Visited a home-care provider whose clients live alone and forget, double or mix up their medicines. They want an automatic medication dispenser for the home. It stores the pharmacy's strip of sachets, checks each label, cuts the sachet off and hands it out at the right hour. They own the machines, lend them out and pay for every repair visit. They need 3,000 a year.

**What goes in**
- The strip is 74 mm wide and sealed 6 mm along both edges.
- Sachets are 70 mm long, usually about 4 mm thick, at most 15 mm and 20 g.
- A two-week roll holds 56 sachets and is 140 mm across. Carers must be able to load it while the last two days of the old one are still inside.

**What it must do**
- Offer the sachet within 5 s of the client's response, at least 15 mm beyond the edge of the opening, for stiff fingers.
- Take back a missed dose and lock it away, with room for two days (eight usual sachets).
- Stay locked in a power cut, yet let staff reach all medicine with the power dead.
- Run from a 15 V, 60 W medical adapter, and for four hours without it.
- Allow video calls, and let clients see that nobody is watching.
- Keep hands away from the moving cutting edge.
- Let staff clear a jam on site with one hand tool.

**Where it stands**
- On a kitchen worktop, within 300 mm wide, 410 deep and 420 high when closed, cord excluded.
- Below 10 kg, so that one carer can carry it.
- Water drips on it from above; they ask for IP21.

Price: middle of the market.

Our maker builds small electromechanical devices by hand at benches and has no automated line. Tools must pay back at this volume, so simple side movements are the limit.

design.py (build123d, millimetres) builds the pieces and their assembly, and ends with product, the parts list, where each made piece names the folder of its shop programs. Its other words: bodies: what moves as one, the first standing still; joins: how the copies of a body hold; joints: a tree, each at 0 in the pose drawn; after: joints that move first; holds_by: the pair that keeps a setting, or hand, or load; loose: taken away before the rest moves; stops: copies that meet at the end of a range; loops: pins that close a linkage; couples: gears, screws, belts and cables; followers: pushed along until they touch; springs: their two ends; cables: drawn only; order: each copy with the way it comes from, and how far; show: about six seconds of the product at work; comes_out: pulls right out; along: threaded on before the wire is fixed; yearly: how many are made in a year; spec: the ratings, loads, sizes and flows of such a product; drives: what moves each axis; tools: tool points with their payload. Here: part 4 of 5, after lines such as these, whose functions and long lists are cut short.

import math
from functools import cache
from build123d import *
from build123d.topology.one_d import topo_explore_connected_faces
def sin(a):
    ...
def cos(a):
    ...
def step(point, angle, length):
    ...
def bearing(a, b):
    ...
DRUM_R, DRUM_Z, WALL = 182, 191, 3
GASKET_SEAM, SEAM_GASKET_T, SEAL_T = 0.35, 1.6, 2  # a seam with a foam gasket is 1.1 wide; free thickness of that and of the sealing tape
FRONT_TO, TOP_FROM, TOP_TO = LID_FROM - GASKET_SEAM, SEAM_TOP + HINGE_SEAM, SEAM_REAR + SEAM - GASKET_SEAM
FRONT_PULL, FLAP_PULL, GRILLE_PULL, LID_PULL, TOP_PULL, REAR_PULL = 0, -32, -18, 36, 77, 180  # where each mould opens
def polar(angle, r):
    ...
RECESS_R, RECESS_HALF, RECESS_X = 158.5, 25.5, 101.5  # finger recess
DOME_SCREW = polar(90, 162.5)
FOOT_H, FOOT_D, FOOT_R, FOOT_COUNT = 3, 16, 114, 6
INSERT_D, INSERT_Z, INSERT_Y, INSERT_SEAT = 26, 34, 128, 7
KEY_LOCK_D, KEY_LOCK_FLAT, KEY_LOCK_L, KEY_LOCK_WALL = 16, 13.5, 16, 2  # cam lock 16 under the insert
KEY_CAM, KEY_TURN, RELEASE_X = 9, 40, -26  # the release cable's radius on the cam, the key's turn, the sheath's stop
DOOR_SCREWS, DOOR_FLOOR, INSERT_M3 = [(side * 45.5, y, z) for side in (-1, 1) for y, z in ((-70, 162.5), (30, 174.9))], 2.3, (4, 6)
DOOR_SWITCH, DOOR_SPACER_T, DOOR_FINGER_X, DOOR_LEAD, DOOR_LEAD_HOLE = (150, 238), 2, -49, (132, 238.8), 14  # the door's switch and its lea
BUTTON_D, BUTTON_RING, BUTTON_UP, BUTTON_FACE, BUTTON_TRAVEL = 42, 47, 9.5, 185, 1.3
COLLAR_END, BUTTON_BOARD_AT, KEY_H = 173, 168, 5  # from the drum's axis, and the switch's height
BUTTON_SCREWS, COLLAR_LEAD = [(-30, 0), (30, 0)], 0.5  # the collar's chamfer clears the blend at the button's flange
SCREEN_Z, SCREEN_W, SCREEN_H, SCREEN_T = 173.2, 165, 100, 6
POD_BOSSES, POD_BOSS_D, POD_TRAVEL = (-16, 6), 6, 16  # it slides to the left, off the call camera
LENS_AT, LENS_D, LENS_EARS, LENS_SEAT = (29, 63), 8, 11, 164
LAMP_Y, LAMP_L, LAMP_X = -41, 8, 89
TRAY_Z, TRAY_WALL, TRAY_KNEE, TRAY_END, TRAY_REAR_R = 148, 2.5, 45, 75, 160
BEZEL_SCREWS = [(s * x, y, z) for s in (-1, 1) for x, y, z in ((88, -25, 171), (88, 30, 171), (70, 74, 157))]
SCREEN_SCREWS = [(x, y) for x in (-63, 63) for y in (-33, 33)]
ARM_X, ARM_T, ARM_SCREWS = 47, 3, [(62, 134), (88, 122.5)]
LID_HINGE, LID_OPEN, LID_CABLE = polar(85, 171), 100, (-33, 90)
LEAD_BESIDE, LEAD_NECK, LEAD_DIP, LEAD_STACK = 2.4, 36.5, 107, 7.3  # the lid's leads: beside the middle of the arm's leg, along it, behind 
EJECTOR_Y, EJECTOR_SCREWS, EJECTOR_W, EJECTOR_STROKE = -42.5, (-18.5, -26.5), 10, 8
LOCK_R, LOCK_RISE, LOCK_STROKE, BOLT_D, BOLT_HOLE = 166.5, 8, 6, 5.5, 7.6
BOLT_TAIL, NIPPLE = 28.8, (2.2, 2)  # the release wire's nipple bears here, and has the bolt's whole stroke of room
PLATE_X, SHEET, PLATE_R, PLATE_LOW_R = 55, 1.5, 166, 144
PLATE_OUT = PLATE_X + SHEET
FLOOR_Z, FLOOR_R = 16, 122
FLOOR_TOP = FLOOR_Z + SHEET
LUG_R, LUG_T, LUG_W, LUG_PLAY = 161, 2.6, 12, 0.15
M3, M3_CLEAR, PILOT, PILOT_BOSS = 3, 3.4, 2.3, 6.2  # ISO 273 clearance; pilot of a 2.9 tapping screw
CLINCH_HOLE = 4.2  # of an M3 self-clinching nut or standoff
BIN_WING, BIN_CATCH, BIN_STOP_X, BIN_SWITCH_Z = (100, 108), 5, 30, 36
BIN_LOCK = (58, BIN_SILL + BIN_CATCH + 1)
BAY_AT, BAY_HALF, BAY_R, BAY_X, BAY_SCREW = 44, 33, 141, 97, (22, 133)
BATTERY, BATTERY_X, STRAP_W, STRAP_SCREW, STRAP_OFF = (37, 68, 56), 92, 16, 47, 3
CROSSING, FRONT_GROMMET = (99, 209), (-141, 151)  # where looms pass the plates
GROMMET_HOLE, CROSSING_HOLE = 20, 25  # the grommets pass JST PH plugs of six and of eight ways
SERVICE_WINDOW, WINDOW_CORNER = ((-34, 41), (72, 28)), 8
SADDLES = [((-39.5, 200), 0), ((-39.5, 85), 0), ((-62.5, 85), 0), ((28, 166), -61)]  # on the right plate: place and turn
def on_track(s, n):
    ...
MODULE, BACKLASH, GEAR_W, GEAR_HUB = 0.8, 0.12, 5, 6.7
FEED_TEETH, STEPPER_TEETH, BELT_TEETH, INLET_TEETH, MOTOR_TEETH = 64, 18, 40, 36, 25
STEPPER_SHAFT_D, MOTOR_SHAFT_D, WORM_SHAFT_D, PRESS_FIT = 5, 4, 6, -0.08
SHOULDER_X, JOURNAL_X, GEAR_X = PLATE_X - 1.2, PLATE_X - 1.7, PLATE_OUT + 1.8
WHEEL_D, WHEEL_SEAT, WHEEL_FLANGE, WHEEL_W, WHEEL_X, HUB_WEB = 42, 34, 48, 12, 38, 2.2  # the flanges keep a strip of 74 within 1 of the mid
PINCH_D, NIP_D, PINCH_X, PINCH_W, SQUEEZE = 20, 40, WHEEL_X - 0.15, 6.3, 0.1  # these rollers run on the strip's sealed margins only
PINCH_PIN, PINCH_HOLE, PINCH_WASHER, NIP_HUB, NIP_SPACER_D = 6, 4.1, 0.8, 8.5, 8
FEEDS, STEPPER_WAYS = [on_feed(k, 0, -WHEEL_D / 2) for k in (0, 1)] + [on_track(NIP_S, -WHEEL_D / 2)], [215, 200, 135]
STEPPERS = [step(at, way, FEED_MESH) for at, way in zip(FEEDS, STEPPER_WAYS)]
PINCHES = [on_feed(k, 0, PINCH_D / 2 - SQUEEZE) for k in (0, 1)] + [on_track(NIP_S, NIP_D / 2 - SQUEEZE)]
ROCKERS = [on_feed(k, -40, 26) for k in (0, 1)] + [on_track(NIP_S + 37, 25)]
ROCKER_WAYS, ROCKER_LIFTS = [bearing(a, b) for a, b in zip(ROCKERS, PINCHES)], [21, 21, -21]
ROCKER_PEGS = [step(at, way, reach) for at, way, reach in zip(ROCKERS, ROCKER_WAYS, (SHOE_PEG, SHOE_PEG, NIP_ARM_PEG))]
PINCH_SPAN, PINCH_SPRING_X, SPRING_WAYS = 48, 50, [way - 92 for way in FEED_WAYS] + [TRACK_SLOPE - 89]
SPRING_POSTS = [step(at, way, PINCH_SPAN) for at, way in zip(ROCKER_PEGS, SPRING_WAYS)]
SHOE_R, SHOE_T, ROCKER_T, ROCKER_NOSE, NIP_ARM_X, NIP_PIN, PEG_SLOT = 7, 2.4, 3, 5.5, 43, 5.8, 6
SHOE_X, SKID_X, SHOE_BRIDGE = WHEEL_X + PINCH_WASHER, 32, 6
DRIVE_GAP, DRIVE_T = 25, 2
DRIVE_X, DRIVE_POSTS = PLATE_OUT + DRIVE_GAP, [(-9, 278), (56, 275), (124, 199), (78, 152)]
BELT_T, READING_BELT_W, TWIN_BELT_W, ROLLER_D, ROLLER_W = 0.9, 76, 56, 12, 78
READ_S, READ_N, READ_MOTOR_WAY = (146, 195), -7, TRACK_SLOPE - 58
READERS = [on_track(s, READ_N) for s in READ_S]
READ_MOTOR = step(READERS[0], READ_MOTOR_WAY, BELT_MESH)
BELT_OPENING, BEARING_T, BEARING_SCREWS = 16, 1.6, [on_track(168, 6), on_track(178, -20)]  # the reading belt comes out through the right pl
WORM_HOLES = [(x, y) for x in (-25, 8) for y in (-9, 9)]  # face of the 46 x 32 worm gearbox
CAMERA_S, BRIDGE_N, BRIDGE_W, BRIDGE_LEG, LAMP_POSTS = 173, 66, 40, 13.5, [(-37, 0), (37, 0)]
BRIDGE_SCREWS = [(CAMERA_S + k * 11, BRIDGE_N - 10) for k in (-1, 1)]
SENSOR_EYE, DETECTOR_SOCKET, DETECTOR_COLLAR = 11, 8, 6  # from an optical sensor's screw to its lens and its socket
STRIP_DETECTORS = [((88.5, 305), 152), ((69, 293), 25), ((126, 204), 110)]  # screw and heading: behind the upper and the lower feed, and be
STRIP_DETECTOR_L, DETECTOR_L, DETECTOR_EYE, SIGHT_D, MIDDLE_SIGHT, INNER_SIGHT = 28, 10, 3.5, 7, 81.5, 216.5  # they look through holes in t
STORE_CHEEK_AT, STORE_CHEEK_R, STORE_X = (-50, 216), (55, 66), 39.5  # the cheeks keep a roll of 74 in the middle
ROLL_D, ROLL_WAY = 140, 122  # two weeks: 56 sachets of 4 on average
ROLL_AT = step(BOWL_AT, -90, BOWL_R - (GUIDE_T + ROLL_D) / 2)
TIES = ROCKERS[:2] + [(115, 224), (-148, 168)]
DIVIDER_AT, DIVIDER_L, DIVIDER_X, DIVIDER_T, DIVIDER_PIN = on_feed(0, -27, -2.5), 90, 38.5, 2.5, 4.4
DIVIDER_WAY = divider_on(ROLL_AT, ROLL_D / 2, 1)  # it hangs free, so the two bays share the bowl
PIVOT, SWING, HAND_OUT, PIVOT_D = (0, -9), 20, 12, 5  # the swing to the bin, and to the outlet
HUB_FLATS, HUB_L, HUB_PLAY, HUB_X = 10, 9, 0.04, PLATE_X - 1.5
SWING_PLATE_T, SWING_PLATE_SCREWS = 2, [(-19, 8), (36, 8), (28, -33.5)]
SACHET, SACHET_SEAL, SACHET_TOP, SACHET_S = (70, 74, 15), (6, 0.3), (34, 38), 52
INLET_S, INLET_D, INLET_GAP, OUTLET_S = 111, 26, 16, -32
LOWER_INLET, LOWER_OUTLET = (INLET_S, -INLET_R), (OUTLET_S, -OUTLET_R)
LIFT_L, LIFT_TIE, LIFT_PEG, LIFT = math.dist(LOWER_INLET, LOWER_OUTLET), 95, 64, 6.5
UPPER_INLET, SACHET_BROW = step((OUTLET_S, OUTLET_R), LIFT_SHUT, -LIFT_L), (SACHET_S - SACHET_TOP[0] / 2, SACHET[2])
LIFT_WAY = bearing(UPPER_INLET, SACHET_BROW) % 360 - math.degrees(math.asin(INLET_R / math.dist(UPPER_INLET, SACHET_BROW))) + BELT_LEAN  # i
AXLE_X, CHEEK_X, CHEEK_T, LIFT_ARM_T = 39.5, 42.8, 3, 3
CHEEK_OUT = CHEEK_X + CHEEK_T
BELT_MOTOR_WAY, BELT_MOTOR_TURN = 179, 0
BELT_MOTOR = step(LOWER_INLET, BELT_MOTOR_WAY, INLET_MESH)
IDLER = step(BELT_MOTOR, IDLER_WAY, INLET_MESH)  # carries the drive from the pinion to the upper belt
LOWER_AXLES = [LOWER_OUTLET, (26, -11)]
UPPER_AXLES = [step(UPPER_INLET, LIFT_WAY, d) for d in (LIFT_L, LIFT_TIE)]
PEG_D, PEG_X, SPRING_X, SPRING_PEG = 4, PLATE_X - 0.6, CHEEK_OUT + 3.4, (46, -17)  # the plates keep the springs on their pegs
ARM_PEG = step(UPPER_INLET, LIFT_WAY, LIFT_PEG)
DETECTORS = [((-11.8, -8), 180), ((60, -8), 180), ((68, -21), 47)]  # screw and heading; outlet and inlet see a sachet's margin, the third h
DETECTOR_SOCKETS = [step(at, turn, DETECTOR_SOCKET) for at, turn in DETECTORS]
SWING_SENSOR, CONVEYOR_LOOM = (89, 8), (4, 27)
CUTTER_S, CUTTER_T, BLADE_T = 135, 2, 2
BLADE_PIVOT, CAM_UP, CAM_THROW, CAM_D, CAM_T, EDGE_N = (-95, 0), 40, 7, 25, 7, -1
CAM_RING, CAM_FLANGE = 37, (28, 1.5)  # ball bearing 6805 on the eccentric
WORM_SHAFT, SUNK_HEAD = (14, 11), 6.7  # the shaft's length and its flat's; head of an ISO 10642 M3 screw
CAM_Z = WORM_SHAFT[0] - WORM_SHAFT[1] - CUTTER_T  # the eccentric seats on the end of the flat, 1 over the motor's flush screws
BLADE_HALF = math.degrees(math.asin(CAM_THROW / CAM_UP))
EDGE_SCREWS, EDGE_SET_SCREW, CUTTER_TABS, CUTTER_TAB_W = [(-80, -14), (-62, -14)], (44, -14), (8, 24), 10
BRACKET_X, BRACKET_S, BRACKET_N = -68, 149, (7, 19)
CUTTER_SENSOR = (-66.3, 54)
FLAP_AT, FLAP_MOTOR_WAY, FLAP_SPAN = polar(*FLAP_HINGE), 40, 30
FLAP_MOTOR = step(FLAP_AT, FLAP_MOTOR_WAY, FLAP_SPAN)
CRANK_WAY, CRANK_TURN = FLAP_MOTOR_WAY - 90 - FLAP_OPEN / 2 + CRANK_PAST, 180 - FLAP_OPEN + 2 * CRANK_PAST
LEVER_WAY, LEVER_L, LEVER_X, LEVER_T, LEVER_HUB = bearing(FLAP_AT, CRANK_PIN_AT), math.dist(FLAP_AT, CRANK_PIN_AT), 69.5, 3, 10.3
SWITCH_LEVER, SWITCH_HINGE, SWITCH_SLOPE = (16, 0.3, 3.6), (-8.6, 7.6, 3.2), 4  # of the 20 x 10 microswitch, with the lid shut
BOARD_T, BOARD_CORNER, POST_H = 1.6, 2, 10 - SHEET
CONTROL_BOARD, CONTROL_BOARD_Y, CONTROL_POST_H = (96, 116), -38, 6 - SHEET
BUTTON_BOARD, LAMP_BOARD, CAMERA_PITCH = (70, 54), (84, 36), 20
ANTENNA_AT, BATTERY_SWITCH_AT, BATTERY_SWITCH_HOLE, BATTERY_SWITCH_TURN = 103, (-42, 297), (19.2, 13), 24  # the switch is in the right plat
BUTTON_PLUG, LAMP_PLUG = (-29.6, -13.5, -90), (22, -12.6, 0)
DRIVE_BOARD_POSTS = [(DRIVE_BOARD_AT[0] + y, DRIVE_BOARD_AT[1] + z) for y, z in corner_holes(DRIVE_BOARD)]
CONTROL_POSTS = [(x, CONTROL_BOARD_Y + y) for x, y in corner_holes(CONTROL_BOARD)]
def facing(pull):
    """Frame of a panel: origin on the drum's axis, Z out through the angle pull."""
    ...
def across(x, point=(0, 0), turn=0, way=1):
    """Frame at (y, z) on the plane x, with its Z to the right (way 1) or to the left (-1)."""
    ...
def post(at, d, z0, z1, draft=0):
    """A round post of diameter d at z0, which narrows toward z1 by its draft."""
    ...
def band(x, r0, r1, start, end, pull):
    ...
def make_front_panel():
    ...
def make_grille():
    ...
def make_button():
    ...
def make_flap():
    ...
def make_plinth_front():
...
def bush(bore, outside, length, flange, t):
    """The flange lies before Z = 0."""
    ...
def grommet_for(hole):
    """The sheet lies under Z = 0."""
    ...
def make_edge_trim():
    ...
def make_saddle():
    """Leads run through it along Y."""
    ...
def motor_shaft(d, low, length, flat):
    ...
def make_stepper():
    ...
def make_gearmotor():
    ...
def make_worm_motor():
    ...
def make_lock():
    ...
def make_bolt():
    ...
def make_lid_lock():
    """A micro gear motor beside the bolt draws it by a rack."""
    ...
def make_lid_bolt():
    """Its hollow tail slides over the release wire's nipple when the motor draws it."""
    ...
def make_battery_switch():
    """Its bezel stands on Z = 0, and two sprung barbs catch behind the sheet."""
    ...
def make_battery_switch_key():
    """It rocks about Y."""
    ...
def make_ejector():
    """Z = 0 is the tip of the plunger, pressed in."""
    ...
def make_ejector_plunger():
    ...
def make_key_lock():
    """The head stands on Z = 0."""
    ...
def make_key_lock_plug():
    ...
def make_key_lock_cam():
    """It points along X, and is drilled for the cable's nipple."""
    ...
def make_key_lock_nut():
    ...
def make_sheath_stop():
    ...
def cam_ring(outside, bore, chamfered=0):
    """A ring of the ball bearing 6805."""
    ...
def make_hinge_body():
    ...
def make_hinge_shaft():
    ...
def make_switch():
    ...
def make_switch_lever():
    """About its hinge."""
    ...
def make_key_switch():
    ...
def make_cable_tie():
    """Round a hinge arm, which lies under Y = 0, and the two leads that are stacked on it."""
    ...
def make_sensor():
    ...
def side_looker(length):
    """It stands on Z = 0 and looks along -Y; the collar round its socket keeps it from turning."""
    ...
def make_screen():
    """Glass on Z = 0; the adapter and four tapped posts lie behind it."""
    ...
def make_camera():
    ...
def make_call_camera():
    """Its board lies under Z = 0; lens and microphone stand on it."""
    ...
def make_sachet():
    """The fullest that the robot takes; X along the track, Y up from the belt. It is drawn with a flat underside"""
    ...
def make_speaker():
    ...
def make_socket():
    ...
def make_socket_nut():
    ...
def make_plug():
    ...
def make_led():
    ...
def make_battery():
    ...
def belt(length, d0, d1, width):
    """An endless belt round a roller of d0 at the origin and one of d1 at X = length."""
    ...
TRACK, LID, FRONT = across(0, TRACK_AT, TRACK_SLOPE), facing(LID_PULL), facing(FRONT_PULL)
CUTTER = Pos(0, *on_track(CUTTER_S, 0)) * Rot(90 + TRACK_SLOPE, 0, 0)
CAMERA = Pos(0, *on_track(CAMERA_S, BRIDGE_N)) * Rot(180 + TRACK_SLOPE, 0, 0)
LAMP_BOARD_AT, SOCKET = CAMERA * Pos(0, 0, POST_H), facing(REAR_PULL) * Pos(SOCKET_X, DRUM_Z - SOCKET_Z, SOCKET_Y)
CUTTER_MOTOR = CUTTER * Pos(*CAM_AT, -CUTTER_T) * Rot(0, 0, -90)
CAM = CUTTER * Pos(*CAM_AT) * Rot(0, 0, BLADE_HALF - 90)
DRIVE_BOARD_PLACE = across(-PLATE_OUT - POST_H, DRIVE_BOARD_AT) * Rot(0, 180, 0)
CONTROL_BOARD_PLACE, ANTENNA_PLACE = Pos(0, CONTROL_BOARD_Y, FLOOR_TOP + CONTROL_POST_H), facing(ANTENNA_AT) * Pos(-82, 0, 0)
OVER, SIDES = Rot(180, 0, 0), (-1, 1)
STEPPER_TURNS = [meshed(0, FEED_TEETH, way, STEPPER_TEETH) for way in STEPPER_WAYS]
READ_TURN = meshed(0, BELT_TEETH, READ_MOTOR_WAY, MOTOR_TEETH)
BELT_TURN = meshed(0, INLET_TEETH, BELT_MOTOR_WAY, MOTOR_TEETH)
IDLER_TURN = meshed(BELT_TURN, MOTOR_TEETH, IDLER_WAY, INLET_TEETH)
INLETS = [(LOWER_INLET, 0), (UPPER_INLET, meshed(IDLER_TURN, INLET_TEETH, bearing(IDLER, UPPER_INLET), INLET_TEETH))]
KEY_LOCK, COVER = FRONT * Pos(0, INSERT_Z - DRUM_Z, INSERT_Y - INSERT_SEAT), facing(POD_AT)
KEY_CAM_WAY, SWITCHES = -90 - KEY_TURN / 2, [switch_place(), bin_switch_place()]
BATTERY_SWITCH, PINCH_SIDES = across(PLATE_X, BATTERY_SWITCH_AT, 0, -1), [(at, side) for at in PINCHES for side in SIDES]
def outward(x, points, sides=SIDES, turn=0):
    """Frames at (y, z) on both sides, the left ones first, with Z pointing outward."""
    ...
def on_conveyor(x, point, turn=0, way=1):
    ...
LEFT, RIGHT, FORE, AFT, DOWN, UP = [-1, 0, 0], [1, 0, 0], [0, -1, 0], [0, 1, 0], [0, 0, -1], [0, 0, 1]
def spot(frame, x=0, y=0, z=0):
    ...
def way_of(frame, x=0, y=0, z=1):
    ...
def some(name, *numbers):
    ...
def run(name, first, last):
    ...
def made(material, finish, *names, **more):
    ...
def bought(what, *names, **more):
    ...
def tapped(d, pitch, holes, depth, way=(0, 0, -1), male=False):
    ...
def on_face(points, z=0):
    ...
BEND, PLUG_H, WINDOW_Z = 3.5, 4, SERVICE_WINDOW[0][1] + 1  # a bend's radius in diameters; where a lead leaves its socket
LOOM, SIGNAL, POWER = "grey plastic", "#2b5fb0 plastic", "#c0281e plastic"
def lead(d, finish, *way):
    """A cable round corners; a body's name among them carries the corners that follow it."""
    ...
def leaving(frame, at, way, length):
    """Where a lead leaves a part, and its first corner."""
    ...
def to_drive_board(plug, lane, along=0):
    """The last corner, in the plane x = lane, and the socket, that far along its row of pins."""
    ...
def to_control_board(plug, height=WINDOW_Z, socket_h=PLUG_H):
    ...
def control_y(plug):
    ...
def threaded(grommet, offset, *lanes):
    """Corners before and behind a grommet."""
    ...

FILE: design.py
def drive_leads():
    leads, over_cutter = [], 258
    for name, (y, z), (rear, knee), lane, offset in zip(FEED_NAMES, STEPPERS, ((130, 208.5), (123, 212.5), (150, 180)), (-86, -90, -94), ((0.5, -0.5), (-4, 3.5), (4.5, -4.5))):
        x, (last, socket) = DRIVE_X + DRIVE_T + 16, to_drive_board(name, lane)
        right, left = threaded(CROSSING, offset, x, lane)
        leads.append(lead(3.4, LOOM, (x, y + 25, z), (x, rear, z), (x, rear, knee), right, left, (*left[:2], over_cutter), (*last[:2], over_cutter), last, socket))
    for name, (at, turn), out, high in zip(("upper", "lower", "nip"), STRIP_DETECTORS, (28, 25, 22), (276, 272, 268)):
        socket, corner = leaving(across(-PLATE_X, at, turn), (DETECTOR_SOCKET, 0, -2), DOWN, out)
        last, plug = to_drive_board(f"{name} detector", corner[0])
        leads.append(lead(1.8, SIGNAL, socket, corner, (corner[0], corner[1] - 25, high), (*last[:2], high), last, plug))
    reader, lock = threaded(READ_MOTOR, (0, 1.6), -20, -88), threaded(READ_MOTOR, (0, -3), -47, -70)
    door = to_drive_board("door switch", -83)
    return leads + [
        lead(3, LOOM, *leaving(CUTTER_MOTOR, (-64.5, -8.5, -12.5), LEFT, 16), (-103.5, -2, 238), *to_drive_board("cutter", -103.5)),
        lead(2, SIGNAL, *leaving(CUTTER, (CUTTER_SENSOR[0], CUTTER_SENSOR[1] + 4, -CUTTER_T - 2.5), AFT, 45), (-79, 8, 244), *to_drive_board("cutter home", -79)),
        lead(3, LOOM, *leaving(swing_motor_place(), (-64.5, -8.5, -12.5), LEFT, 13), (-82, -20, 125), *to_drive_board("swing", -82)),
        lead(2, SIGNAL, *leaving(TRACK, (SWING_SENSOR[0] - 4, SWING_SENSOR[1], -PLATE_OUT - 2.5), LEFT, 35), (-62, -66, 138), (-79, -87, 141), *to_drive_board("swing home", -79)),
        lead(3, LOOM, *leaving(across(PLATE_X, READ_MOTOR), (0, 7.5, -45.6), DOWN, 12), *reader, (-88, 22, 94), *to_drive_board("reading belt", -88)),
        lead(2, POWER, *leaving(bin_lock_place(), (0, 5.8, -20), AFT, lock[0][1] - BIN_LOCK[0] - 5.8), *lock, (-82, 20, 88), *to_drive_board("bin bolt", -82)),
        lead(2.4, POWER, *leaving(bin_switch_place(), (0.8, -9.3, SWITCH_T / 2), FORE, 30), (-105, -7, BIN_SWITCH_Z + 0.8), *to_drive_board("bin switch", -105)),
        lead(2.4, POWER, *leaving(door_switch_place(), (0.8, -9.3, SWITCH_T / 2), FORE, 8.7), (-83, *DOOR_LEAD), (-83, 105, 264), (*door[0][:2], 264), *door),
    ]


def conveyor_leads():
    """They run along the left cheek and up over its pivot, and flex from there to their grommet."""
    near, far, (motor_s, motor_n) = -CHEEK_OUT - 2.8, -CHEEK_OUT - 5.2, BELT_MOTOR
    on = lambda x, *points: [spot(TRACK, *at, x) for at in points]
    outlet, inlet, bin_ = ([*on(-AXLE_X - 2, at), *on(near, at)] for at in DETECTOR_SOCKETS)
    (outlet_s, _), (inlet_s, _), (bin_s, _) = DETECTOR_SOCKETS

    def flexing(x, offset, plug, lane, along=0):
        at = (CONVEYOR_LOOM[0] + offset[0], CONVEYOR_LOOM[1] + offset[1])
        return "frame", *on(x, at), *on(lane, at), *to_drive_board(plug, lane, along)

    return [
        lead(1.8, SIGNAL, "swing", *outlet, *on(near, (outlet_s, 5)), *flexing(near, (-5, -1), "outlet detector", -88)),
        lead(1.8, SIGNAL, "swing", *inlet, *on(near, (inlet_s + 1, -22), (17, -22), (12.5, 1), (-2.6, 7)), *flexing(near, (0, 4), "inlet detector", -84)),
        lead(1.8, SIGNAL, "swing", *bin_, *on(near, (bin_s + 1, -30), (14, -25), (10, -1), (-6, 5)), *flexing(near, (-2.5, 1.5), "bin detector", -80)),
        *[lead(2.2, finish, "swing", *leaving(on_conveyor(CHEEK_X, BELT_MOTOR), (7.5, k, -45.6), DOWN, 12), *on(-32, (motor_s, motor_n + k)),
               *on(far, (motor_s, motor_n + k), (60, k - 23.5), (17 + k, k - 23.5), (14 + k, 1 + k), (3 + k, 8 + k)),
               *flexing(far, (3.5 + k, -2.5), "twin belts", -92, -3 * k)) for k, finish in ((1.45, POWER), (-1.45, SIGNAL))],
    ]


def release_cable():
    """A Bowden cable from the key lock's cam to the tail of the lid's bolt: the bare wire at each end, and the sheath."""
    (top, low), tail = stop_places(), spot(lock_place(), z=-BOLT_TAIL)
    nipple, y = spot(KEY_LOCK, *step((0, 0), KEY_CAM_WAY, KEY_CAM), -KEY_LOCK_L - 1.2), low.position.Y
    sheath = lead(3, "black plastic", *leaving(low, (0, 0, 1.5), DOWN, 38), (-63, y, 54), (-76, -118, 84), (-76, -121, 158), *leaving(top, (0, 0, 1.5), DOWN, 22)[::-1])
    return [lead(1, "steel", nipple, spot(low, z=1.5)), sheath, lead(1, "steel", spot(top, z=1.5), tail), lead(NIPPLE[0], "brass", tail, spot(lock_place(), z=NIPPLE[1] - BOLT_TAIL))]


def front_leads():
    behind_grille, flap = polar(-14, 172), threaded(FRONT_GROMMET, (0, 0), 4, -93)
    return [
        lead(3, LOOM, *leaving(across(-PLATE_X, FLAP_MOTOR, 0, -1), (7.5, 0, -45.6), DOWN, 13.4), *flap, (-93, -128, 196), *to_drive_board("flap", -93)),
        *[lead(2, finish, *leaving(FRONT, (BUTTON_PLUG[0] - 3, BUTTON_PLUG[1] + BUTTON_UP + k, BUTTON_BOARD_AT + 2.8), LEFT, 5), (-50, -169, z), (-85, -169, z), *to_drive_board("button", -85, k))
          for k, z, finish in ((2, 185.2, POWER), (-2, 182, SIGNAL))],
        lead(2, POWER, *leaving(lock_place(), (-10, 8, -20), AFT, 30), (-80, -116, 228), *to_drive_board("lid bolt", -80)),
        lead(2.4, POWER, *leaving(switch_place(), (0.8, -9.3, SWITCH_T / 2), FORE, 10), (68, -163, 188), (68, *behind_grille), (-96, *behind_grille), *to_drive_board("lid switch", -102)),
    ]


def computer_leads():
    """The lid's leads follow the left hinge arm, twist along the hinge's axis and pass over the right plate; the speaker's has a loop, so that its shell can come off."""
    lane, adapter = 76, SCREEN_Z - SCREEN_T - 2.5
    slot, lens = (LAMP_X - 17, LAMP_Y), (LENS_AT[0] - 6, LENS_AT[1] - 4, LENS_SEAT - 5)
    camera, lamps = threaded(CROSSING, (-6, -2), 18, lane), threaded(CROSSING, (-2, -6.5), LAMP_PLUG[0], lane - 4)

    def over_hinge(x, off_arm, off_axis, turn_x, z, lane):
        """Both lie along the far edge of the arm's leg, so that their bends pass the top cover's ledge with the lid wide open."""
        hole, arm, leg = (LID_CABLE[0] + x, LID_CABLE[1]), off_arm - ARM_X, step(LID_HINGE, ARM_LEG + 90, LEAD_BESIDE)
        axis = step(leg, ARM_LEG, off_axis)
        return (spot(LID, *hole, 152), spot(LID, *hole, LEAD_DIP), (arm, *step(leg, ARM_LEG, LEAD_NECK)), (arm, *axis), "frame", (turn_x, *axis), (turn_x, 27, z), (lane, 27, z))

    return [
        lead(4, "black rubber", "lid", *leaving(LID, (LID_CABLE[0] - 5, 28, adapter), AFT, 20), *over_hinge(-5, 2.1, 0, 34, 362, 73), (73, -35, 275), (67, -35, 215), (67, -35, WINDOW_Z), *to_control_board("screen", socket_h=3)),
        lead(3, "black rubber", "lid", *leaving(LID, lens, LEFT, 50), *over_hinge(5, 5.7, 4, 12, 357.5, 68), (68, -41, 265), (68, -41, 185), (66, -66, 110), (66, -66, WINDOW_Z), *to_control_board("call camera")),
        lead(1.6, SIGNAL, "lid", spot(LID, LAMP_X - 1.5, LAMP_Y, TRAY_Z - 4), spot(LID, *slot, TRAY_Z - 4), spot(LID, *slot, adapter), *leaving(LID, (40, -28, adapter), FORE, -28 - LAMP_Y)[::-1]),
        lead(3, "black rubber", *leaving(LAMP_BOARD_AT, (0, 0, BOARD_T), DOWN, 28), *camera, (lane, control_y("camera") - 1, 122), (lane, control_y("camera") - 1, WINDOW_Z), *to_control_board("camera")),
        lead(2, POWER, *leaving(LAMP_BOARD_AT, (LAMP_PLUG[0], LAMP_PLUG[1] - 3, BOARD_T + 2.8), FORE, 12), *lamps, (lane - 4, -61, 114), (lane - 4, -61, 49), (48, -61, 49), *to_control_board("lamps", 49)),
        lead(2, SIGNAL, *leaving(speaker_place(), (0, -20, -5.5), DOWN, 20), (92, -112, 125), (92, -90, 125), (84, -90, 185), (84, control_y("speaker"), 185), (lane, control_y("speaker"), 100),
             (lane, control_y("speaker"), WINDOW_Z), *to_control_board("speaker")),
        lead(1.1, "black rubber", *leaving(ANTENNA_PLACE * Rot(8, 0, 0), (0, 0, DRUM_R - WALL - 0.4), DOWN, 40), (-108, control_y("antenna"), 240), (-108, control_y("antenna"), 38), *to_control_board("antenna", 38, 1.2)),
    ]


if __name__ == "__main__":
    m3x6, m3x10, m2_5x6, m2x10 = screw(3, 6, 5.7, 1.65), screw(3, 10, 5.7, 1.65), screw(2.5, 6, 4.7, 1.4), screw(2, 10, 4, 1.6, socket=False)
    m3x12, tapping, washer, wave_washer = screw(3, 12, 5.7, 1.65), screw(2.9, 9.5, 5.5, 2.4, 2.3, socket=False), bushing(9, 3.2, 0, 0.8), bushing(12, 6.4, 0, 0.5)
    bush_6, bush_5, clip_4, clip_3, trim, saddle = bush(6, 8, 4, 12, 1), bush(5, 7, 5, 11, 1), e_clip(4, 9, CLIP_T), e_clip(3.2, 7, 0.6), make_edge_trim(), make_saddle()
    grommet, large_grommet, switch, switch_lever, sheath_stop = grommet_for(GROMMET_HOLE), grommet_for(CROSSING_HOLE), make_switch(), make_switch_lever(), make_sheath_stop()
    store_cheek, shoe, nip_arm, nip_roller, pinch_spring, inlet_gear = make_store_cheek(), make_pinch_shoe(), make_nip_arm(), make_nip_roller(), make_pinch_spring(), make_inlet_gear()
    control_post, board_post = (bushing(CLINCH_HOLE, M3, 0, h + SHEET) for h in (CONTROL_POST_H, POST_H))
    drive_post, shell_post, nut, switch_nut, detector = standoff(DRIVE_GAP), standoff(RECESS_X - PLATE_OUT), make_clinch_nut(), hexagon_nut(2, 4, 1.6), side_looker(DETECTOR_L)
    stepper, gearmotor, worm_motor, sensor, hinge = make_stepper(), make_gearmotor(), make_worm_motor(), make_sensor(), make_hinge_body()
    stepper_shaft, small_shaft, worm_shaft, hinge_shaft = motor_shaft(STEPPER_SHAFT_D, -7.9, 24, 15), motor_shaft(MOTOR_SHAFT_D, -5.9, 11, 7.8), motor_shaft(WORM_SHAFT_D, -19.9, *WORM_SHAFT), make_hinge_shaft()
    cap, bay_cover, hinge_arm, tie_rod, axle, lift_arm, gap_spring = make_corner_cap(), make_bay_cover(), make_hinge_arm(), make_tie_rod(), make_axle(), make_lift_arm(), make_gap_spring()
    drive_shaft, inlet_shaft, hub, tyre = make_drive_shaft(), make_inlet_shaft(), make_wheel_hub(), make_tyre()
    pinch_roller, reading_roller, inlet_roller, outlet_roller = make_pinch_roller(), make_reading_roller(), make_inlet_roller(), make_outlet_roller()
    feed_gear, stepper_pinion, motor_pinion = make_feed_gear(), make_stepper_pinion(), make_motor_pinion()
    twin_belt, foot = belt(LIFT_L, INLET_D, ROLLER_D, TWIN_BELT_W), post((0, 0), FOOT_D, 0, -FOOT_H, 23)
    m3x8, sunk_screw, short_pin, m4_washer, m4_nut = screw(3, 8, 5.7, 1.65), make_sunk_screw(), shoulder_screw(PINCH_PIN), bushing(9, 4.3, 0, PINCH_WASHER), hexagon_nut(4, 7, 3.2)
    seam_gasket, strip_detector, door_insert = make_seam_gasket(), side_looker(STRIP_DETECTOR_L), bushing(INSERT_M3[0], M3, 0, -INSERT_M3[1])
    m2x12 = screw(2, 12, 4, 1.6, socket=False)
    assembly = Compound(children=[
        # housing
        Location() * make_base(),  # Base-1
        *[Pos(*at, FOOT_H) * foot for at in FEET],  # Foot
        *[Pos(*at, base_tower(at) - 2.5) * OVER * m3x10 for at in BASE_SCREWS[:-1]],  # Base screw
        Pos(*BASE_SCREWS[-1], FLOOR_Z - 2.5) * OVER * m3x6,  # Front base screw-1
        FRONT * make_front_panel(),  # Front panel-1
        facing(GRILLE_PULL) * make_grille(),  # Honeycomb grille-1
        FRONT * Pos(0, BUTTON_UP) * make_button(),  # Button-1
        FRONT * Pos(0, BUTTON_UP, BUTTON_BOARD_AT - BOARD_T) * make_button_board(),  # Button board-1
        FRONT * Pos(0, BUTTON_UP, BUTTON_BOARD_AT) * make_key_switch(),  # Key switch-1
        FRONT * Pos(0, BUTTON_UP, BUTTON_BOARD_AT) * post((0, 0), 3.5, 2, KEY_H),  # Key switch plunger-1
        *[FRONT * Pos(x, y + BUTTON_UP, BUTTON_BOARD_AT - BOARD_T) * OVER * tapping for x, y in BUTTON_SCREWS],  # Button screw
        FRONT * make_plinth_front(),  # Plinth front-1
        FRONT * Pos(0, INSERT_Z - DRUM_Z, INSERT_Y) * make_plinth_insert(),  # Plinth insert-1
        KEY_LOCK * make_key_lock(),  # Key lock-1
        KEY_LOCK * Pos(0, 0, -KEY_LOCK_WALL - 2.5) * make_key_lock_nut(),  # Key lock nut-1
        KEY_LOCK * Rot(0, 0, KEY_CAM_WAY) * make_key_lock_plug(),  # Key lock plug-1
        KEY_LOCK * Rot(0, 0, KEY_CAM_WAY) * make_key_lock_cam(),  # Key lock cam-1
        KEY_LOCK * Pos(0, 0, -KEY_LOCK_L - 3) * washer,  # Washer-1
        KEY_LOCK * Pos(0, 0, -KEY_LOCK_L - 3) * OVER * m3x6,  # Cam screw-1
        *[place * sheath_stop for place in stop_places()],  # Sheath stop
        *[place * Pos(LOCK_RISE + SHEET, 0) * Rot(0, 90, 0) * m3x6 for place in stop_places()],  # Stop screw
        facing(TOP_PULL) * make_top_cover(),  # Top cover-1
        facing(REAR_PULL) * make_rear_cover(),  # Rear cover-1
        facing(TOP_PULL) * make_hinge_seal(),  # Hinge seal-1
        *[facing(edge) * Pos(0, SEAM_GASKET_T) * Rot(90, 0, 0) * seam_gasket for edge in (FRONT_TO, TOP_TO)],  # Seam gasket
        facing(REAR_PULL) * make_jam_door(),  # Jam door-1
        facing(REAR_PULL) * make_door_seal(),  # Door seal-1
        *[facing(REAR_PULL) * Pos(*at) * door_insert for at in DOOR_SCREWS],  # Door insert
        *[facing(REAR_PULL) * Pos(x, y, z + DOOR_FLOOR) * m3x8 for x, y, z in DOOR_SCREWS],  # Door screw
        *[place * m3x6 for place in outward(PLATE_OUT + LUG_PLAY + LUG_T, LUG_SCREWS)],  # Panel screw
        SOCKET * make_socket(),  # Supply socket-1
        SOCKET * Pos(0, 0, -4.9) * make_socket_nut(),  # Socket nut-1
        SOCKET * make_plug(),  # Supply plug-1
        Rot(0, 0, 180) * across(0, (0, DRUM_Z)) * make_left_shell(),  # Left shell-1
        across(0, (0, DRUM_Z)) * make_right_shell(),  # Right shell-1
        *[place * shell_post for place in outward(PLATE_OUT, [DOME_SCREW])],  # Shell post

        *[place * m3x6 for place in outward(RECESS_X + 2.5, [DOME_SCREW])],  # Shell screw
        speaker_place() * make_speaker_grille(),  # Speaker grille-1
        speaker_place() * Pos(0, 0, 1) * make_speaker(),  # Speaker-1
        # lid
        LID * make_lid_frame(),  # Lid frame-1
        LID * make_bezel(),  # Screen bezel-1
        COVER * make_camera_cover(),  # Camera cover-1
        *[COVER * Pos(x, 0, POD_BOSS_END + 0.05) * wave_washer for x in POD_BOSSES],  # Wave washer
        *[COVER * Pos(x, 0, POD_BOSS_END - 0.8) * washer for x in POD_BOSSES],  # Washer
        *[COVER * Pos(x, 0, POD_BOSS_END - 0.8) * OVER * tapping for x in POD_BOSSES],  # Cover screw
        LID * Pos(*LENS_AT, LENS_SEAT) * make_call_camera(),  # Call camera-1
        *[LID * Pos(x, y, z - BOARD_T) * OVER * tapping for x, y, z in LENS_SCREWS],  # Call camera screw
        *[LID * Pos(x, y, z - 2.5) * OVER * tapping for x, y, z in BEZEL_SCREWS],  # Bezel screw
        LID * Pos(0, 0, SCREEN_Z) * make_screen(),  # Touch screen-1
        *[LID * Pos(*at, TRAY_Z) * OVER * m3x6 for at in SCREEN_SCREWS],  # Screen screw
        LID * Pos(0, 0, SCREEN_Z) * make_screen_gasket(),  # Screen gasket-1
        LID * make_light_pipe(),  # Light pipe-1
        LID * Pos(LAMP_X, LAMP_Y, TRAY_Z - 1) * make_led(),  # Status lamp-1
        *[facing(CAP_PULL) * Rot(0, 0, turn) * CAP_PLACE * cap for turn in (180, 0)],  # Corner cap
        *[across(x, LID_HINGE) * hinge_arm for x in (-ARM_X - ARM_T, ARM_X)],  # Hinge arm
        across(-ARM_X, step(LID_HINGE, ARM_LEG, ARM_NECK / 2), ARM_LEG + 90) * Rot(90, 0, 0) * make_cable_tie(),  # Cable tie-1
        *[LID * place * m3x6 for place in outward(ARM_X + ARM_T + LUG_PLAY + LUG_T, ARM_SCREWS)],  # Arm screw
        *[across(side * PLATE_OUT, LID_HINGE) * Rot(0, 90 - 90 * side, 0) * hinge for side in SIDES],  # Lid hinge
        *[across(side * PLATE_OUT, LID_HINGE) * Rot(0, 90 + 90 * side, 0) * hinge_shaft for side in SIDES],  # Lid hinge shaft
        *[place * m3x6 for place in outward(PLATE_OUT + 3, HINGE_SCREWS)],  # Hinge screw
        lock_place() * make_lid_lock(),  # Lid lock-1
        lock_place() * make_lid_bolt(),  # Lid lock bolt-1
        bin_lock_place() * make_lock(),  # Lock-1
        bin_lock_place() * make_bolt(),  # Lock bolt-1
        *[place * Pos(LOCK_RISE + SHEET, 0, z) * Rot(0, 90, 0) * m3x6 for place in (lock_place(), bin_lock_place()) for z in LOCK_HOLES],  # Lock screw
        switch_place() * switch,  # Lid switch-1
        switch_place() * Pos(*SWITCH_HINGE) * Rot(0, 0, SWITCH_SLOPE) * switch_lever,  # Lid switch lever-1
        bin_switch_place() * switch,  # Bin switch-1
        bin_switch_place() * Pos(*SWITCH_HINGE) * Rot(0, 0, SWITCH_SLOPE) * switch_lever,  # Bin switch lever-1
        *[place * Pos(x, 0) * OVER * m2x10 for place in SWITCHES for x in SWITCH_HOLES],  # Switch screw
        *[place * Pos(x, 0, SWITCH_T + SHEET) * switch_nut for place in SWITCHES for x in SWITCH_HOLES],  # Switch nut
        door_switch_place() * switch,  # Door switch-1
        door_switch_place() * Pos(*SWITCH_HINGE) * Rot(0, 0, SWITCH_SLOPE) * switch_lever,  # Door switch lever-1
        door_switch_place() * Pos(0, 0, SWITCH_T) * make_switch_spacer(),  # Switch spacer-1
        *[door_switch_place() * Pos(x, 0) * OVER * m2x12 for x in SWITCH_HOLES],  # Long switch screw
        *[door_switch_place() * Pos(x, 0, SWITCH_T + DOOR_SPACER_T + SHEET) * switch_nut for x in SWITCH_HOLES],  # Switch nut
        ejector_place() * make_ejector(),  # Ejector-1
        ejector_place() * make_ejector_plunger(),  # Ejector plunger-1
        *[ejector_place() * Pos(EJECTOR_W / 2 + SHEET, 0, z) * Rot(0, 90, 0) * m3x6 for z in EJECTOR_SCREWS],  # Ejector screw
        # chassis
        across(-PLATE_OUT) * make_left_plate(),  # Left plate-1
        across(PLATE_X) * make_right_plate(),  # Right plate-1
        *[across(side * PLATE_X, at, 0, -side) * nut for side in SIDES for at in PLATE_NUTS[side]],  # Plate nut
        *[Pos(*at, FLOOR_TOP + SHEET) * nut for at in FOOT_SCREWS],  # Foot nut
        Pos(0, 0, FLOOR_Z) * make_floor(),  # Floor-1
        *[Pos(*at, FLOOR_TOP) * nut for at in BASE_SCREWS],  # Floor nut
        *[Pos(*at, FLOOR_Z) * OVER * nut for at in STRAP_SCREWS],  # Floor nut
        *[Pos(*at, FLOOR_Z) * OVER * m3x6 for at in FOOT_SCREWS],  # Floor screw
        *[across(0, at) * tie_rod for at in TIES],  # Tie rod
        *[place * m3x6 for place in outward(PLATE_OUT, TIES)],  # Tie screw
        *[across(BUSH_X[side], at, 0, -1) * bush_6 for side in SIDES for at in BUSHES[side]],  # Bush
        *[across(-PLATE_OUT, at, 0, -1) * grommet for at in GROMMETS],  # Grommet
        *[place * large_grommet for place in outward(PLATE_OUT, [CROSSING])],  # Large grommet
        across(-PLATE_OUT, DOOR_LEAD, 0, -1) * grommet_for(DOOR_LEAD_HOLE),  # Small grommet-1
        *[place * trim for place in outward(PLATE_X, SERVICE_WINDOW[:1])],  # Edge trim
        *[across(PLATE_OUT, at, turn) * saddle for at, turn in SADDLES],  # Wire saddle
        across(0) * make_bowl(),  # Storage bowl-1
        across(0) * make_inner_guide(),  # Inner guide-1
        across(0) * make_middle_guide(),  # Middle guide-1
        across(0) * make_outer_guide(),  # Outer guide-1
        *[across(side * PLATE_X, STORE_CHEEK_AT, 0, -side) * store_cheek for side in SIDES],  # Store cheek
        *[place * tapping for place in outward(PLATE_OUT, [STORE_CHEEK_AT])],  # Store screw
        Pos(0, *DIVIDER_AT) * Rot(DIVIDER_WAY, 0, 0) * make_divider(),  # Divider-1
        across(0, ROLL_AT) * sleeve(ROLL_D, 22, SACHET[1]),  # Sachet roll-1
        *[across(side * PLATE_OUT, (0, DRUM_Z), 180 - BAY_AT - 90 * side, side) * bay_cover for side in SIDES],  # Bay cover
        *[place * m3x6 for place in outward(PLATE_OUT + 2.5, BAY_SCREWS)],  # Bay screw
        Location() * make_bin(),  # Missed-dose bin-1
        *[Pos(*at, FLOOR_Z) * board_post for at in BIN_STOPS],  # Bin stop
        # feed rollers, nip and reading belt
        *[across(0, at) * drive_shaft for at in FEEDS + READERS[:1]],  # Drive shaft
        across(0, READERS[1]) * make_idler_shaft(),  # Idler shaft-1
        *[across(side * WHEEL_X, at) * Rot(0, 90 - 90 * side, 0) * hub for at in FEEDS for side in SIDES],  # Wheel hub
        *[across(side * (WHEEL_X - WHEEL_W / 2), at) * tyre for at in FEEDS for side in SIDES],  # Tyre
        *[Pos(0, *at) * Rot(way, 0, 0) * shoe for at, way in zip(ROCKERS[:2], ROCKER_WAYS)],  # Pinch shoe
        *[place * nip_arm for place in outward(0, ROCKERS[2:], turn=ROCKER_WAYS[2])],  # Nip arm
        *[across(side * PINCH_X, at, 0, -side) * pinch_roller for at, side in PINCH_SIDES[:4]],  # Pinch roller
        *[across(side * WHEEL_X, at, 0, -side) * short_pin for at, side in PINCH_SIDES[:4]],  # Pinch pin
        *[across(side * WHEEL_X, at, 0, side) * m4_washer for at, side in PINCH_SIDES[:4]],  # Pinch washer
        *[across(side * (SHOE_X + ROCKER_T), at, 0, side) * m4_nut for at, side in PINCH_SIDES[:4]],  # Thread-locked pinch nut
        *[across(side * PINCH_X, at, 0, -side) * nip_roller for at, side in PINCH_SIDES[4:]],  # Nip roller
        across(0, PINCHES[2]) * make_nip_spacer(),  # Nip spacer-1
        *[across(-PLATE_X, at, turn) * strip_detector for at, turn in STRIP_DETECTORS],  # Strip detector
        *[across(-PLATE_OUT, at, 0, -1) * m3x6 for at, _ in STRIP_DETECTORS],  # Strip detector screw
        *[place * m3x12 for place in outward(NIP_ARM_X + ROCKER_T, PINCHES[2:])],  # Thread-locked nip screw
        *[across(side * PLATE_OUT, at, 0, -side) * board_post for side in SIDES for at in SPRING_POSTS],  # Spring post
        *[across(side * (PLATE_X - POST_H), at, 0, -side) * m3x6 for side in SIDES for at in SPRING_POSTS],  # Spring screw
        *[across(side * PINCH_SPRING_X, at, way) * Pos(PEG_D / 2, 0) * Rot(0, 90, 0) * pinch_spring for side in SIDES for at, way in zip(ROCKER_PEGS, SPRING_WAYS)],  # Pinch spring
        *[across(GEAR_X, at) * feed_gear for at in FEEDS],  # Feed gear
        *[across(PLATE_OUT, at) * drive_post for at in DRIVE_POSTS],  # Drive post
        across(DRIVE_X) * make_drive_plate(),  # Drive plate-1
        *[across(DRIVE_X + DRIVE_T, at) * m3x6 for at in DRIVE_POSTS],  # Drive plate screw
        *[across(DRIVE_X + DRIVE_T, at, 90, -1) * Rot(0, 0, 180) * stepper for at in STEPPERS],  # Stepper
        *[across(DRIVE_X + DRIVE_T, at, turn, -1) * stepper_shaft for at, turn in zip(STEPPERS, STEPPER_TURNS)],  # Stepper shaft
        *[across(GEAR_X + 2 * GEAR_HUB - GEAR_W, at, turn, -1) * stepper_pinion for at, turn in zip(STEPPERS, STEPPER_TURNS)],  # Stepper pinion
        *[across(DRIVE_X, at, 0, -1) * m3x6 for at in STEPPER_SCREWS],  # Thread-locked stepper screw
        *[across(0, at) * reading_roller for at in READERS],  # Reading roller
        on_conveyor(0, (READ_S[0], READ_N)) * belt(READ_S[1] - READ_S[0], ROLLER_D, ROLLER_D, READING_BELT_W),  # Reading belt-1
        across(0) * make_bearing_plate(),  # Bearing plate-1
        *[across(PLATE_OUT + BEARING_T, at) * m3x6 for at in BEARING_SCREWS],  # Bearing screw
        across(PLATE_X, READ_MOTOR, READ_MOTOR_WAY + 90) * gearmotor,  # Reading motor-1
        across(PLATE_X, READ_MOTOR, READ_TURN) * small_shaft,  # Reading motor shaft-1
        across(GEAR_X, READ_MOTOR, READ_TURN) * motor_pinion,  # Motor pinion-1
        across(GEAR_X, READERS[0]) * make_belt_gear(),  # Belt gear-1
        *[across(PLATE_OUT, at) * m2_5x6 for at in gearmotor_holes(READ_MOTOR, READ_MOTOR_WAY + 90)],  # Thread-locked motor screw
        *[across(shaft_ends(*DRIVE_SHAFT)[3], at) * clip_4 for at in FEEDS + READERS[:1]],  # Gear clip
        # camera
        CAMERA * Pos(0, 0, -SHEET) * make_camera_bridge(),  # Camera bridge-1
        CAMERA * grommet,  # Grommet-4
        *[place * m3x6 for place in outward(PLATE_OUT, [on_track(*at) for at in BRIDGE_SCREWS])],  # Bridge screw
        *[on_conveyor(side * (PLATE_X - SHEET), at, 0, -side) * nut for side in SIDES for at in BRIDGE_SCREWS],  # Bridge nut
        *[CAMERA * Pos(*at, -SHEET) * board_post for at in LAMP_POSTS],  # Board post
        LAMP_BOARD_AT * make_lamp_board(),  # Lamp board-1
        *[LAMP_BOARD_AT * Pos(*at, BOARD_T) * m3x6 for at in LAMP_POSTS],  # Board screw
        LAMP_BOARD_AT * Pos(0, 0, BOARD_T) * make_camera(),  # Camera-1
        *[LAMP_BOARD_AT * Pos(side * CAMERA_PITCH / 2, 0) * OVER * m2x10 for side in SIDES],  # Camera screw
        # twin-belt conveyor
        TRACK * make_left_cheek(),  # Left cheek-1
        TRACK * make_right_cheek(),  # Right cheek-1
        on_conveyor(-HUB_X, PIVOT) * make_swing_hub(),  # Swing hub-1
        *[on_conveyor(side * AXLE_X, UPPER_INLET, LIFT_WAY, side) * lift_arm for side in SIDES],  # Lift arm
        *[on_conveyor(0, at) * axle for at in LOWER_AXLES + UPPER_AXLES],  # Axle
        across(0, PINCHES[2]) * axle,  # Axle-5
        *[on_conveyor(side * CHEEK_OUT, at, 0, side) * m3x10 for side in SIDES for at in LOWER_AXLES],  # Thread-locked cheek screw
        *[on_conveyor(side * (AXLE_X + LIFT_ARM_T), at, 0, side) * m3x10 for side in SIDES for at in UPPER_AXLES],  # Thread-locked lift screw
        *[on_conveyor(0, axles[0]) * outlet_roller for axles in (LOWER_AXLES, UPPER_AXLES)],  # Outlet roller
        *[on_conveyor(0, at, turn) * inlet_shaft for at, turn in INLETS],  # Inlet shaft
        *[on_conveyor(0, at) * inlet_roller for at, _ in INLETS],  # Inlet roller
        *[on_conveyor(0, at, way) * twin_belt for (at, _), way in zip(INLETS, (bearing(LOWER_INLET, LOWER_OUTLET), LIFT_WAY))],  # Twin belt
        *[on_conveyor(INLET_SHAFT[2], at, turn) * inlet_gear for at, turn in INLETS],  # Inlet gear
        on_conveyor(INLET_SHAFT[2], IDLER, IDLER_TURN) * make_idler_gear(),  # Idler gear-1
        on_conveyor(IDLER_END, IDLER) * washer,  # Washer-4
        on_conveyor(IDLER_END + 0.8, IDLER) * tapping,  # Idler screw-1
        *[on_conveyor(shaft_ends(*INLET_SHAFT)[3], at, turn) * clip_4 for at, turn in INLETS],  # Gear clip
        on_conveyor(CHEEK_X, BELT_MOTOR, BELT_MOTOR_TURN + 90) * gearmotor,  # Belt motor-1
        on_conveyor(CHEEK_X, BELT_MOTOR, BELT_TURN) * small_shaft,  # Belt motor shaft-1
        on_conveyor(INLET_SHAFT[2], BELT_MOTOR, BELT_TURN) * motor_pinion,  # Motor pinion-2
        *[on_conveyor(CHEEK_OUT, at) * m2_5x6 for at in gearmotor_holes(BELT_MOTOR, BELT_MOTOR_TURN + 90)],  # Thread-locked motor screw
        *[on_conveyor(side * SPRING_X, SPRING_PEG, bearing(SPRING_PEG, ARM_PEG)) * Pos(PEG_D / 2, 0) * Rot(0, 90, 0) * gap_spring for side in SIDES],  # Gap spring
        *[on_conveyor(-AXLE_X, at, turn) * detector for at, turn in DETECTORS],  # Detector
        *[on_conveyor(-CHEEK_OUT, at, 0, -1) * m3x10 for at, _ in DETECTORS],  # Detector screw
        on_conveyor(0, (SACHET_S, 0)) * make_sachet(),  # Sachet-1
        swing_motor_place() * worm_motor,  # Swing motor-1
        swing_motor_place() * Rot(0, 0, -90) * worm_shaft,  # Swing motor shaft-1
        *[swing_motor_place() * Pos(*at, SWING_PLATE_T) * m3x6 for at in WORM_HOLES],  # Thread-locked swing screw
        on_conveyor(-PLATE_OUT - SWING_PLATE_T, (0, 0)) * make_swing_plate(),  # Swing plate-1
        *[on_conveyor(-PLATE_OUT - SWING_PLATE_T, at, 0, -1) * m3x6 for at in SWING_PLATE_SCREWS],  # Thread-locked swing screw
        on_conveyor(PLATE_X, PIVOT) * bush_5,  # Pivot bush-1
        on_conveyor(SHOULDER_X, PIVOT) * bushing(5, 4, 0, -8),  # Pivot insert-1
        on_conveyor(SHOULDER_X, PIVOT) * short_pin,  # Thread-locked pivot screw-1
        on_conveyor(-PLATE_OUT, SWING_SENSOR, 0, -1) * sensor,  # Home sensor-1
        on_conveyor(-PLATE_X, SWING_SENSOR) * m3x6,  # Sensor screw-1
        # cutter
        CUTTER * Pos(0, 0, -CUTTER_T) * make_cutter_frame(),  # Cutter frame-1
        CUTTER * Pos(-PLATE_OUT, 0, -CUTTER_T) * Pos(0, sum(BRACKET_N), 0) * OVER * make_cutter_bracket(),  # Cutter bracket-1
        *[CUTTER * Pos(*at, -CUTTER_T) * OVER * nut for at in CUTTER_NUTS],  # Frame nut
        *[CUTTER * Pos(BRACKET_X, n, -CUTTER_T - SHEET) * OVER * nut for n in BRACKET_N],  # Bracket nut
        *[CUTTER * Pos(BRACKET_X, n) * m3x6 for n in BRACKET_N],  # Bracket screw
        *[on_conveyor(-PLATE_OUT - SHEET, (BRACKET_S, n), 0, -1) * m3x6 for n in BRACKET_N],  # Bracket screw
        CUTTER * make_fixed_blade(),  # Fixed blade-1
        *[CUTTER * Pos(*at, BLADE_T) * m3x6 for at in EDGE_SCREWS],  # Thread-locked blade screw
        CUTTER * Pos(*EDGE_SET_SCREW, -4) * OVER * make_set_screw(),  # Thread-locked set screw-1
        CUTTER * Pos(*BLADE_PIVOT, BLADE_T) * Rot(0, 0, 2 * BLADE_HALF) * make_moving_blade(),  # Moving blade-1
        CUTTER * Pos(*BLADE_PIVOT) * shoulder_screw(10),  # Blade pivot-1
        CUTTER * Pos(*BLADE_PIVOT, 2 * BLADE_T) * make_blade_spring(),  # Blade spring-1
        CUTTER * Pos(*BLADE_PIVOT, -CUTTER_T) * OVER * make_lock_nut(),  # Pivot nut-1
        CUTTER_MOTOR * worm_motor,  # Cutter motor-1
        CAM * Pos(0, 0, -CUTTER_T) * worm_shaft,  # Cutter motor shaft-1
        CAM * Pos(0, 0, CAM_Z) * make_eccentric(),  # Eccentric-1
        CAM * Pos(0, -CAM_THROW, CAM_Z) * cam_ring(28.8, CAM_D),  # Cam inner ring-1
        CAM * Pos(0, -CAM_THROW, CAM_Z) * cam_ring(CAM_RING, 29.2, 0.3),  # Cam outer ring-1
        *[CUTTER * Pos(*at) * sunk_screw for at in CUTTER_MOTOR_SCREWS],  # Thread-locked cutter screw
        CUTTER * Pos(*CUTTER_SENSOR, -CUTTER_T) * Rot(0, 0, -90) * OVER * sensor,  # Home sensor-2
        CUTTER * Pos(*CUTTER_SENSOR) * m3x6,  # Sensor screw-2
        # outlet flap
        facing(FLAP_PULL) * make_flap(),  # Outlet flap-1
        across(0, FLAP_AT, LEVER_WAY, -1) * make_flap_shaft(),  # Flap shaft-1
        *[place * bush_5 for place in outward(PLATE_X, [FLAP_AT])],  # Flap bush
        *[across(side * x, FLAP_AT, LEVER_WAY + 90 * side, side) * clip_3 for side, x in zip(SIDES, FLAP_CLIPS)],  # Flap clip
        across(-LEVER_X, FLAP_AT, LEVER_WAY) * make_flap_lever(),  # Flap lever-1
        across(-PLATE_X, FLAP_MOTOR, FLAP_MOTOR_WAY + 90, -1) * gearmotor,  # Flap motor-1
        across(-PLATE_X, FLAP_MOTOR, CRANK_WAY, -1) * small_shaft,  # Flap motor shaft-1
        across(-GEAR_X, FLAP_MOTOR, CRANK_WAY, -1) * make_flap_crank(),  # Flap crank-1
        *[across(-PLATE_OUT, at, 0, -1) * m2_5x6 for at in gearmotor_holes(FLAP_MOTOR, FLAP_MOTOR_WAY + 90)],  # Thread-locked motor screw
        # electrics
        *[across(-PLATE_X, at, 0, -1) * board_post for at in DRIVE_BOARD_POSTS],  # Board post
        DRIVE_BOARD_PLACE * make_drive_board(),  # Drive board-1
        *[across(-PLATE_OUT - POST_H - BOARD_T, at, 0, -1) * m3x6 for at in DRIVE_BOARD_POSTS],  # Board screw
        *[Pos(*at, FLOOR_Z) * control_post for at in CONTROL_POSTS],  # Control post
        CONTROL_BOARD_PLACE * make_control_board(),  # Control board-1
        *[Pos(*at, FLOOR_TOP + CONTROL_POST_H + BOARD_T) * m3x6 for at in CONTROL_POSTS],  # Board screw
        Pos(BATTERY_X, 0, FLOOR_TOP) * make_battery(),  # Battery-1
        Pos(STRAP_SCREWS[0][0], 0, FLOOR_TOP + BATTERY[2]) * Rot(0, 0, 90) * make_battery_strap(),  # Battery strap-1
        *[Pos(*at, FLOOR_TOP + SHEET) * m3x6 for at in STRAP_SCREWS],  # Strap screw

        BATTERY_SWITCH * make_battery_switch(),  # Battery switch-1
        BATTERY_SWITCH * Rot(0, -BATTERY_SWITCH_TURN / 2, 0) * make_battery_switch_key(),  # Battery switch key-1
        ANTENNA_PLACE * band(8, DRUM_R - WALL - 0.4, DRUM_R - WALL, -11, 11, 0),  # Antenna-1
    ])

WHITE, INSIDE = "#e9e7df plastic", "light grey plastic"
ABOVE_TRACK, CUTTER_AXIS, OUT_OF_LID = way_of(TRACK, 0, 1, 0), way_of(CUTTER), way_of(LID)
INTO_LID, BELOW_TRACK, BEHIND_CUTTER, AHEAD = way_of(LID, z=-1), way_of(TRACK, 0, -1, 0), way_of(CUTTER, z=-1), way_of(TRACK, -1, 0, 0)
FEED_NAMES, ROCKER_NAMES = ["upper feed", "lower feed", "nip"], ["upper shoe", "lower shoe", "nip arms"]
IDLERS = dict(zip([f"{side} {name}" for name in ("upper pinch", "lower pinch", "nip roller") for side in ("left", "right")], run("Pinch roller", 1, 4) + some("Nip roller", 1, 2)))
FEED_RATIO, BELT_RATIO, INLET_RATIO = FEED_TEETH / STEPPER_TEETH, BELT_TEETH / MOTOR_TEETH, INLET_TEETH / MOTOR_TEETH
LID_UP, ROLL_OUT = {"lid bolt": -LOCK_STROKE, "lid": -LID_OPEN}, [0, cos(ROLL_WAY), sin(ROLL_WAY)]
GEARMOTOR_THREADS, WORM_THREADS = tapped(2.5, 0.45, on_face(gearmotor_holes((0, 0), 0)), 5.2), tapped(M3, 0.5, on_face(WORM_HOLES), 5.2)
LOCK_THREADS = tapped(M3, 0.5, [(LOCK_RISE, 0, z) for z in LOCK_HOLES], 5, LEFT)
LEFT_NUTS, ALL_NUTS = len(PLATE_NUTS[-1]), len(PLATE_NUTS[-1] + PLATE_NUTS[1])
LID_BOLT_BACK, BIN_BOLT_BACK = ([LOCK_STROKE * v for v in way_of(frame, z=-1)] for frame in (lock_place(), bin_lock_place()))

product = {
    "name": "Anna medicine dispensing robot",
    "yearly": 3000,
    "pieces": {
        **made("PC-ABS", WHITE, "Front panel", "Plinth front", "Top cover", "Rear cover", "Jam door", "Left shell", "Right shell", "Lid frame", "Screen bezel", "Camera cover", "Corner cap", "Outlet flap"),
        **made("ABS", WHITE, "Honeycomb grille", "Speaker grille"),
        **made("ABS", "#1c1c1e plastic", "Base"),
        **made("TPE", "#1c1c1e plastic", "Plinth insert"),
        **made("PC", WHITE, "Button"),
        **made("PC", "#7ddc3c plastic", "Light pipe"),
        **made("ABS", INSIDE, "Storage bowl", "Inner guide", "Middle guide", "Outer guide", "Store cheek", "Divider", "Bay cover"),
        **made("PP", WHITE, "Missed-dose bin"),
        **made("acetal (POM)", "white plastic", "Feed gear", "Belt gear", "Inlet gear", "Wheel hub", "Bearing plate", "Outlet roller", "Reading roller", "Inlet roller", "Pinch shoe", "Nip arm",
               "Pinch roller", "Nip roller", "Nip spacer"),
        **made("sintered steel", "steel", "Eccentric", "Swing hub"),
        **made("PA6", "#d9cfa8 plastic", "Stepper pinion", "Motor pinion", "Idler gear"),
        **made("PA6-GF30", "#d8d2bd plastic", "Left cheek", "Right cheek", "Lift arm", "Flap crank", "Flap lever"),
        **made("galvanised steel DX51D", "zinc steel", "Left plate", "Right plate", "Floor", "Drive plate", "Battery strap", "Camera bridge", "Cutter frame", "Cutter bracket", "Swing plate", "Switch spacer"),
        **made("structural steel S355", "zinc steel", "Hinge arm"),
        **made("stainless steel 420", "stainless steel", "Fixed blade", "Moving blade"),
        **made("stainless steel 303", "stainless steel", "Drive shaft", "Idler shaft", "Inlet shaft", "Flap shaft", "Axle"),
        **made("aluminium 6061-T6", "aluminium", "Tie rod"),
        **made("rubber EPDM", "black rubber", "Tyre"),
        **made("foam", "dark grey rubber", "Screen gasket"),
        **made("foam", "light grey rubber", "Seam gasket"),
        **bought("soft closed-cell foam sealing tape 3 x 2, self-adhesive, cut to length", "Hinge seal", "Door seal", finish="light grey rubber", material="foam"),
        **made("spring steel", "steel", "Gap spring", "Pinch spring", "Blade spring"),
        **made("FR4", "green plastic", "Control board", "Drive board", "Button board", "Lamp board"),
        **bought("ISO7380 M3x6", "Panel screw", "Shell screw", "Screen screw", "Arm screw", "Hinge screw", "Lock screw", "Floor screw", "Tie screw", "Bay screw", "Drive plate screw", "Thread-locked stepper screw",
                 "Bridge screw", "Board screw", "Sensor screw", "Thread-locked swing screw", "Bracket screw", "Thread-locked blade screw", "Strip detector screw", "Strap screw", "Bearing screw", "Front base screw",
                 "Cam screw", "Stop screw", "Ejector screw", "Spring screw"),
        **bought("ISO7380 M3x10", "Base screw", "Thread-locked cheek screw", "Thread-locked lift screw", "Detector screw"),
        **bought("ISO7380 M3x8", "Door screw"),  # with a pin in the socket, for the carer's bit
        **bought("ISO10642 M3x6", "Thread-locked cutter screw"),
        **bought("ISO4032 M4", "Thread-locked pinch nut"),
        **bought("ISO7089 M4", "Pinch washer"),
        **bought("INSERT M3x6", "Door insert"),
        **bought("ISO7380 M3x12", "Thread-locked nip screw"),
        **bought("light wave spring washer 6.4 x 12, free height 1.6, 4 N at 0.5", "Wave washer", finish="stainless steel", material="stainless spring steel 301"),
        **bought("large washer ISO 7093, 3.2 x 9 x 0.8", "Washer", finish="zinc steel", material="steel"),
        **bought("BEARING 6805", "Cam inner ring", "Cam outer ring"),
        **bought("ISO7380 M2.5x6", "Thread-locked motor screw"),
        **bought("ISO4026 M3x4", "Thread-locked set screw"),
        **bought("ISO4032 M2", "Switch nut"),
        **bought("CLINCH M3", "Plate nut", "Foot nut", "Floor nut", "Bridge nut", "Frame nut", "Bracket nut"),
        **bought("STANDOFF M3x6", "Control post"),
        **bought("STANDOFF M3x10", "Board post", "Spring post", "Bin stop"),
        **bought("INSERT M4x8", "Pivot insert"),
        **bought("ISO7045 M2x10", "Switch screw", "Camera screw"),
        **bought("ISO7045 M2x12", "Long switch screw"),
        **bought("TAPPING 2.9x9.5", "Button screw", "Bezel screw", "Cover screw", "Call camera screw", "Store screw", "Idler screw"),
        **bought("DIN6799 4", "Gear clip"),
        **bought("DIN6799 3.2", "Flap clip"),
        **bought("ISO10511 M4", "Pivot nut"),
        **bought("FOOT 16x3", "Foot"),
        **bought("LED 3", "Status lamp", finish="#7ddc3c plastic"),
        **{name: {"bought": f"shoulder screw 5 x {length}, M4", "finish": "stainless steel", "material": "stainless steel", "threads": tapped(4, 0.7, [(0, 0, -2)], 6, male=True)}
           for name, length in (("Blade pivot", 10), ("Thread-locked pivot screw", PINCH_PIN), ("Pinch pin", PINCH_PIN))},
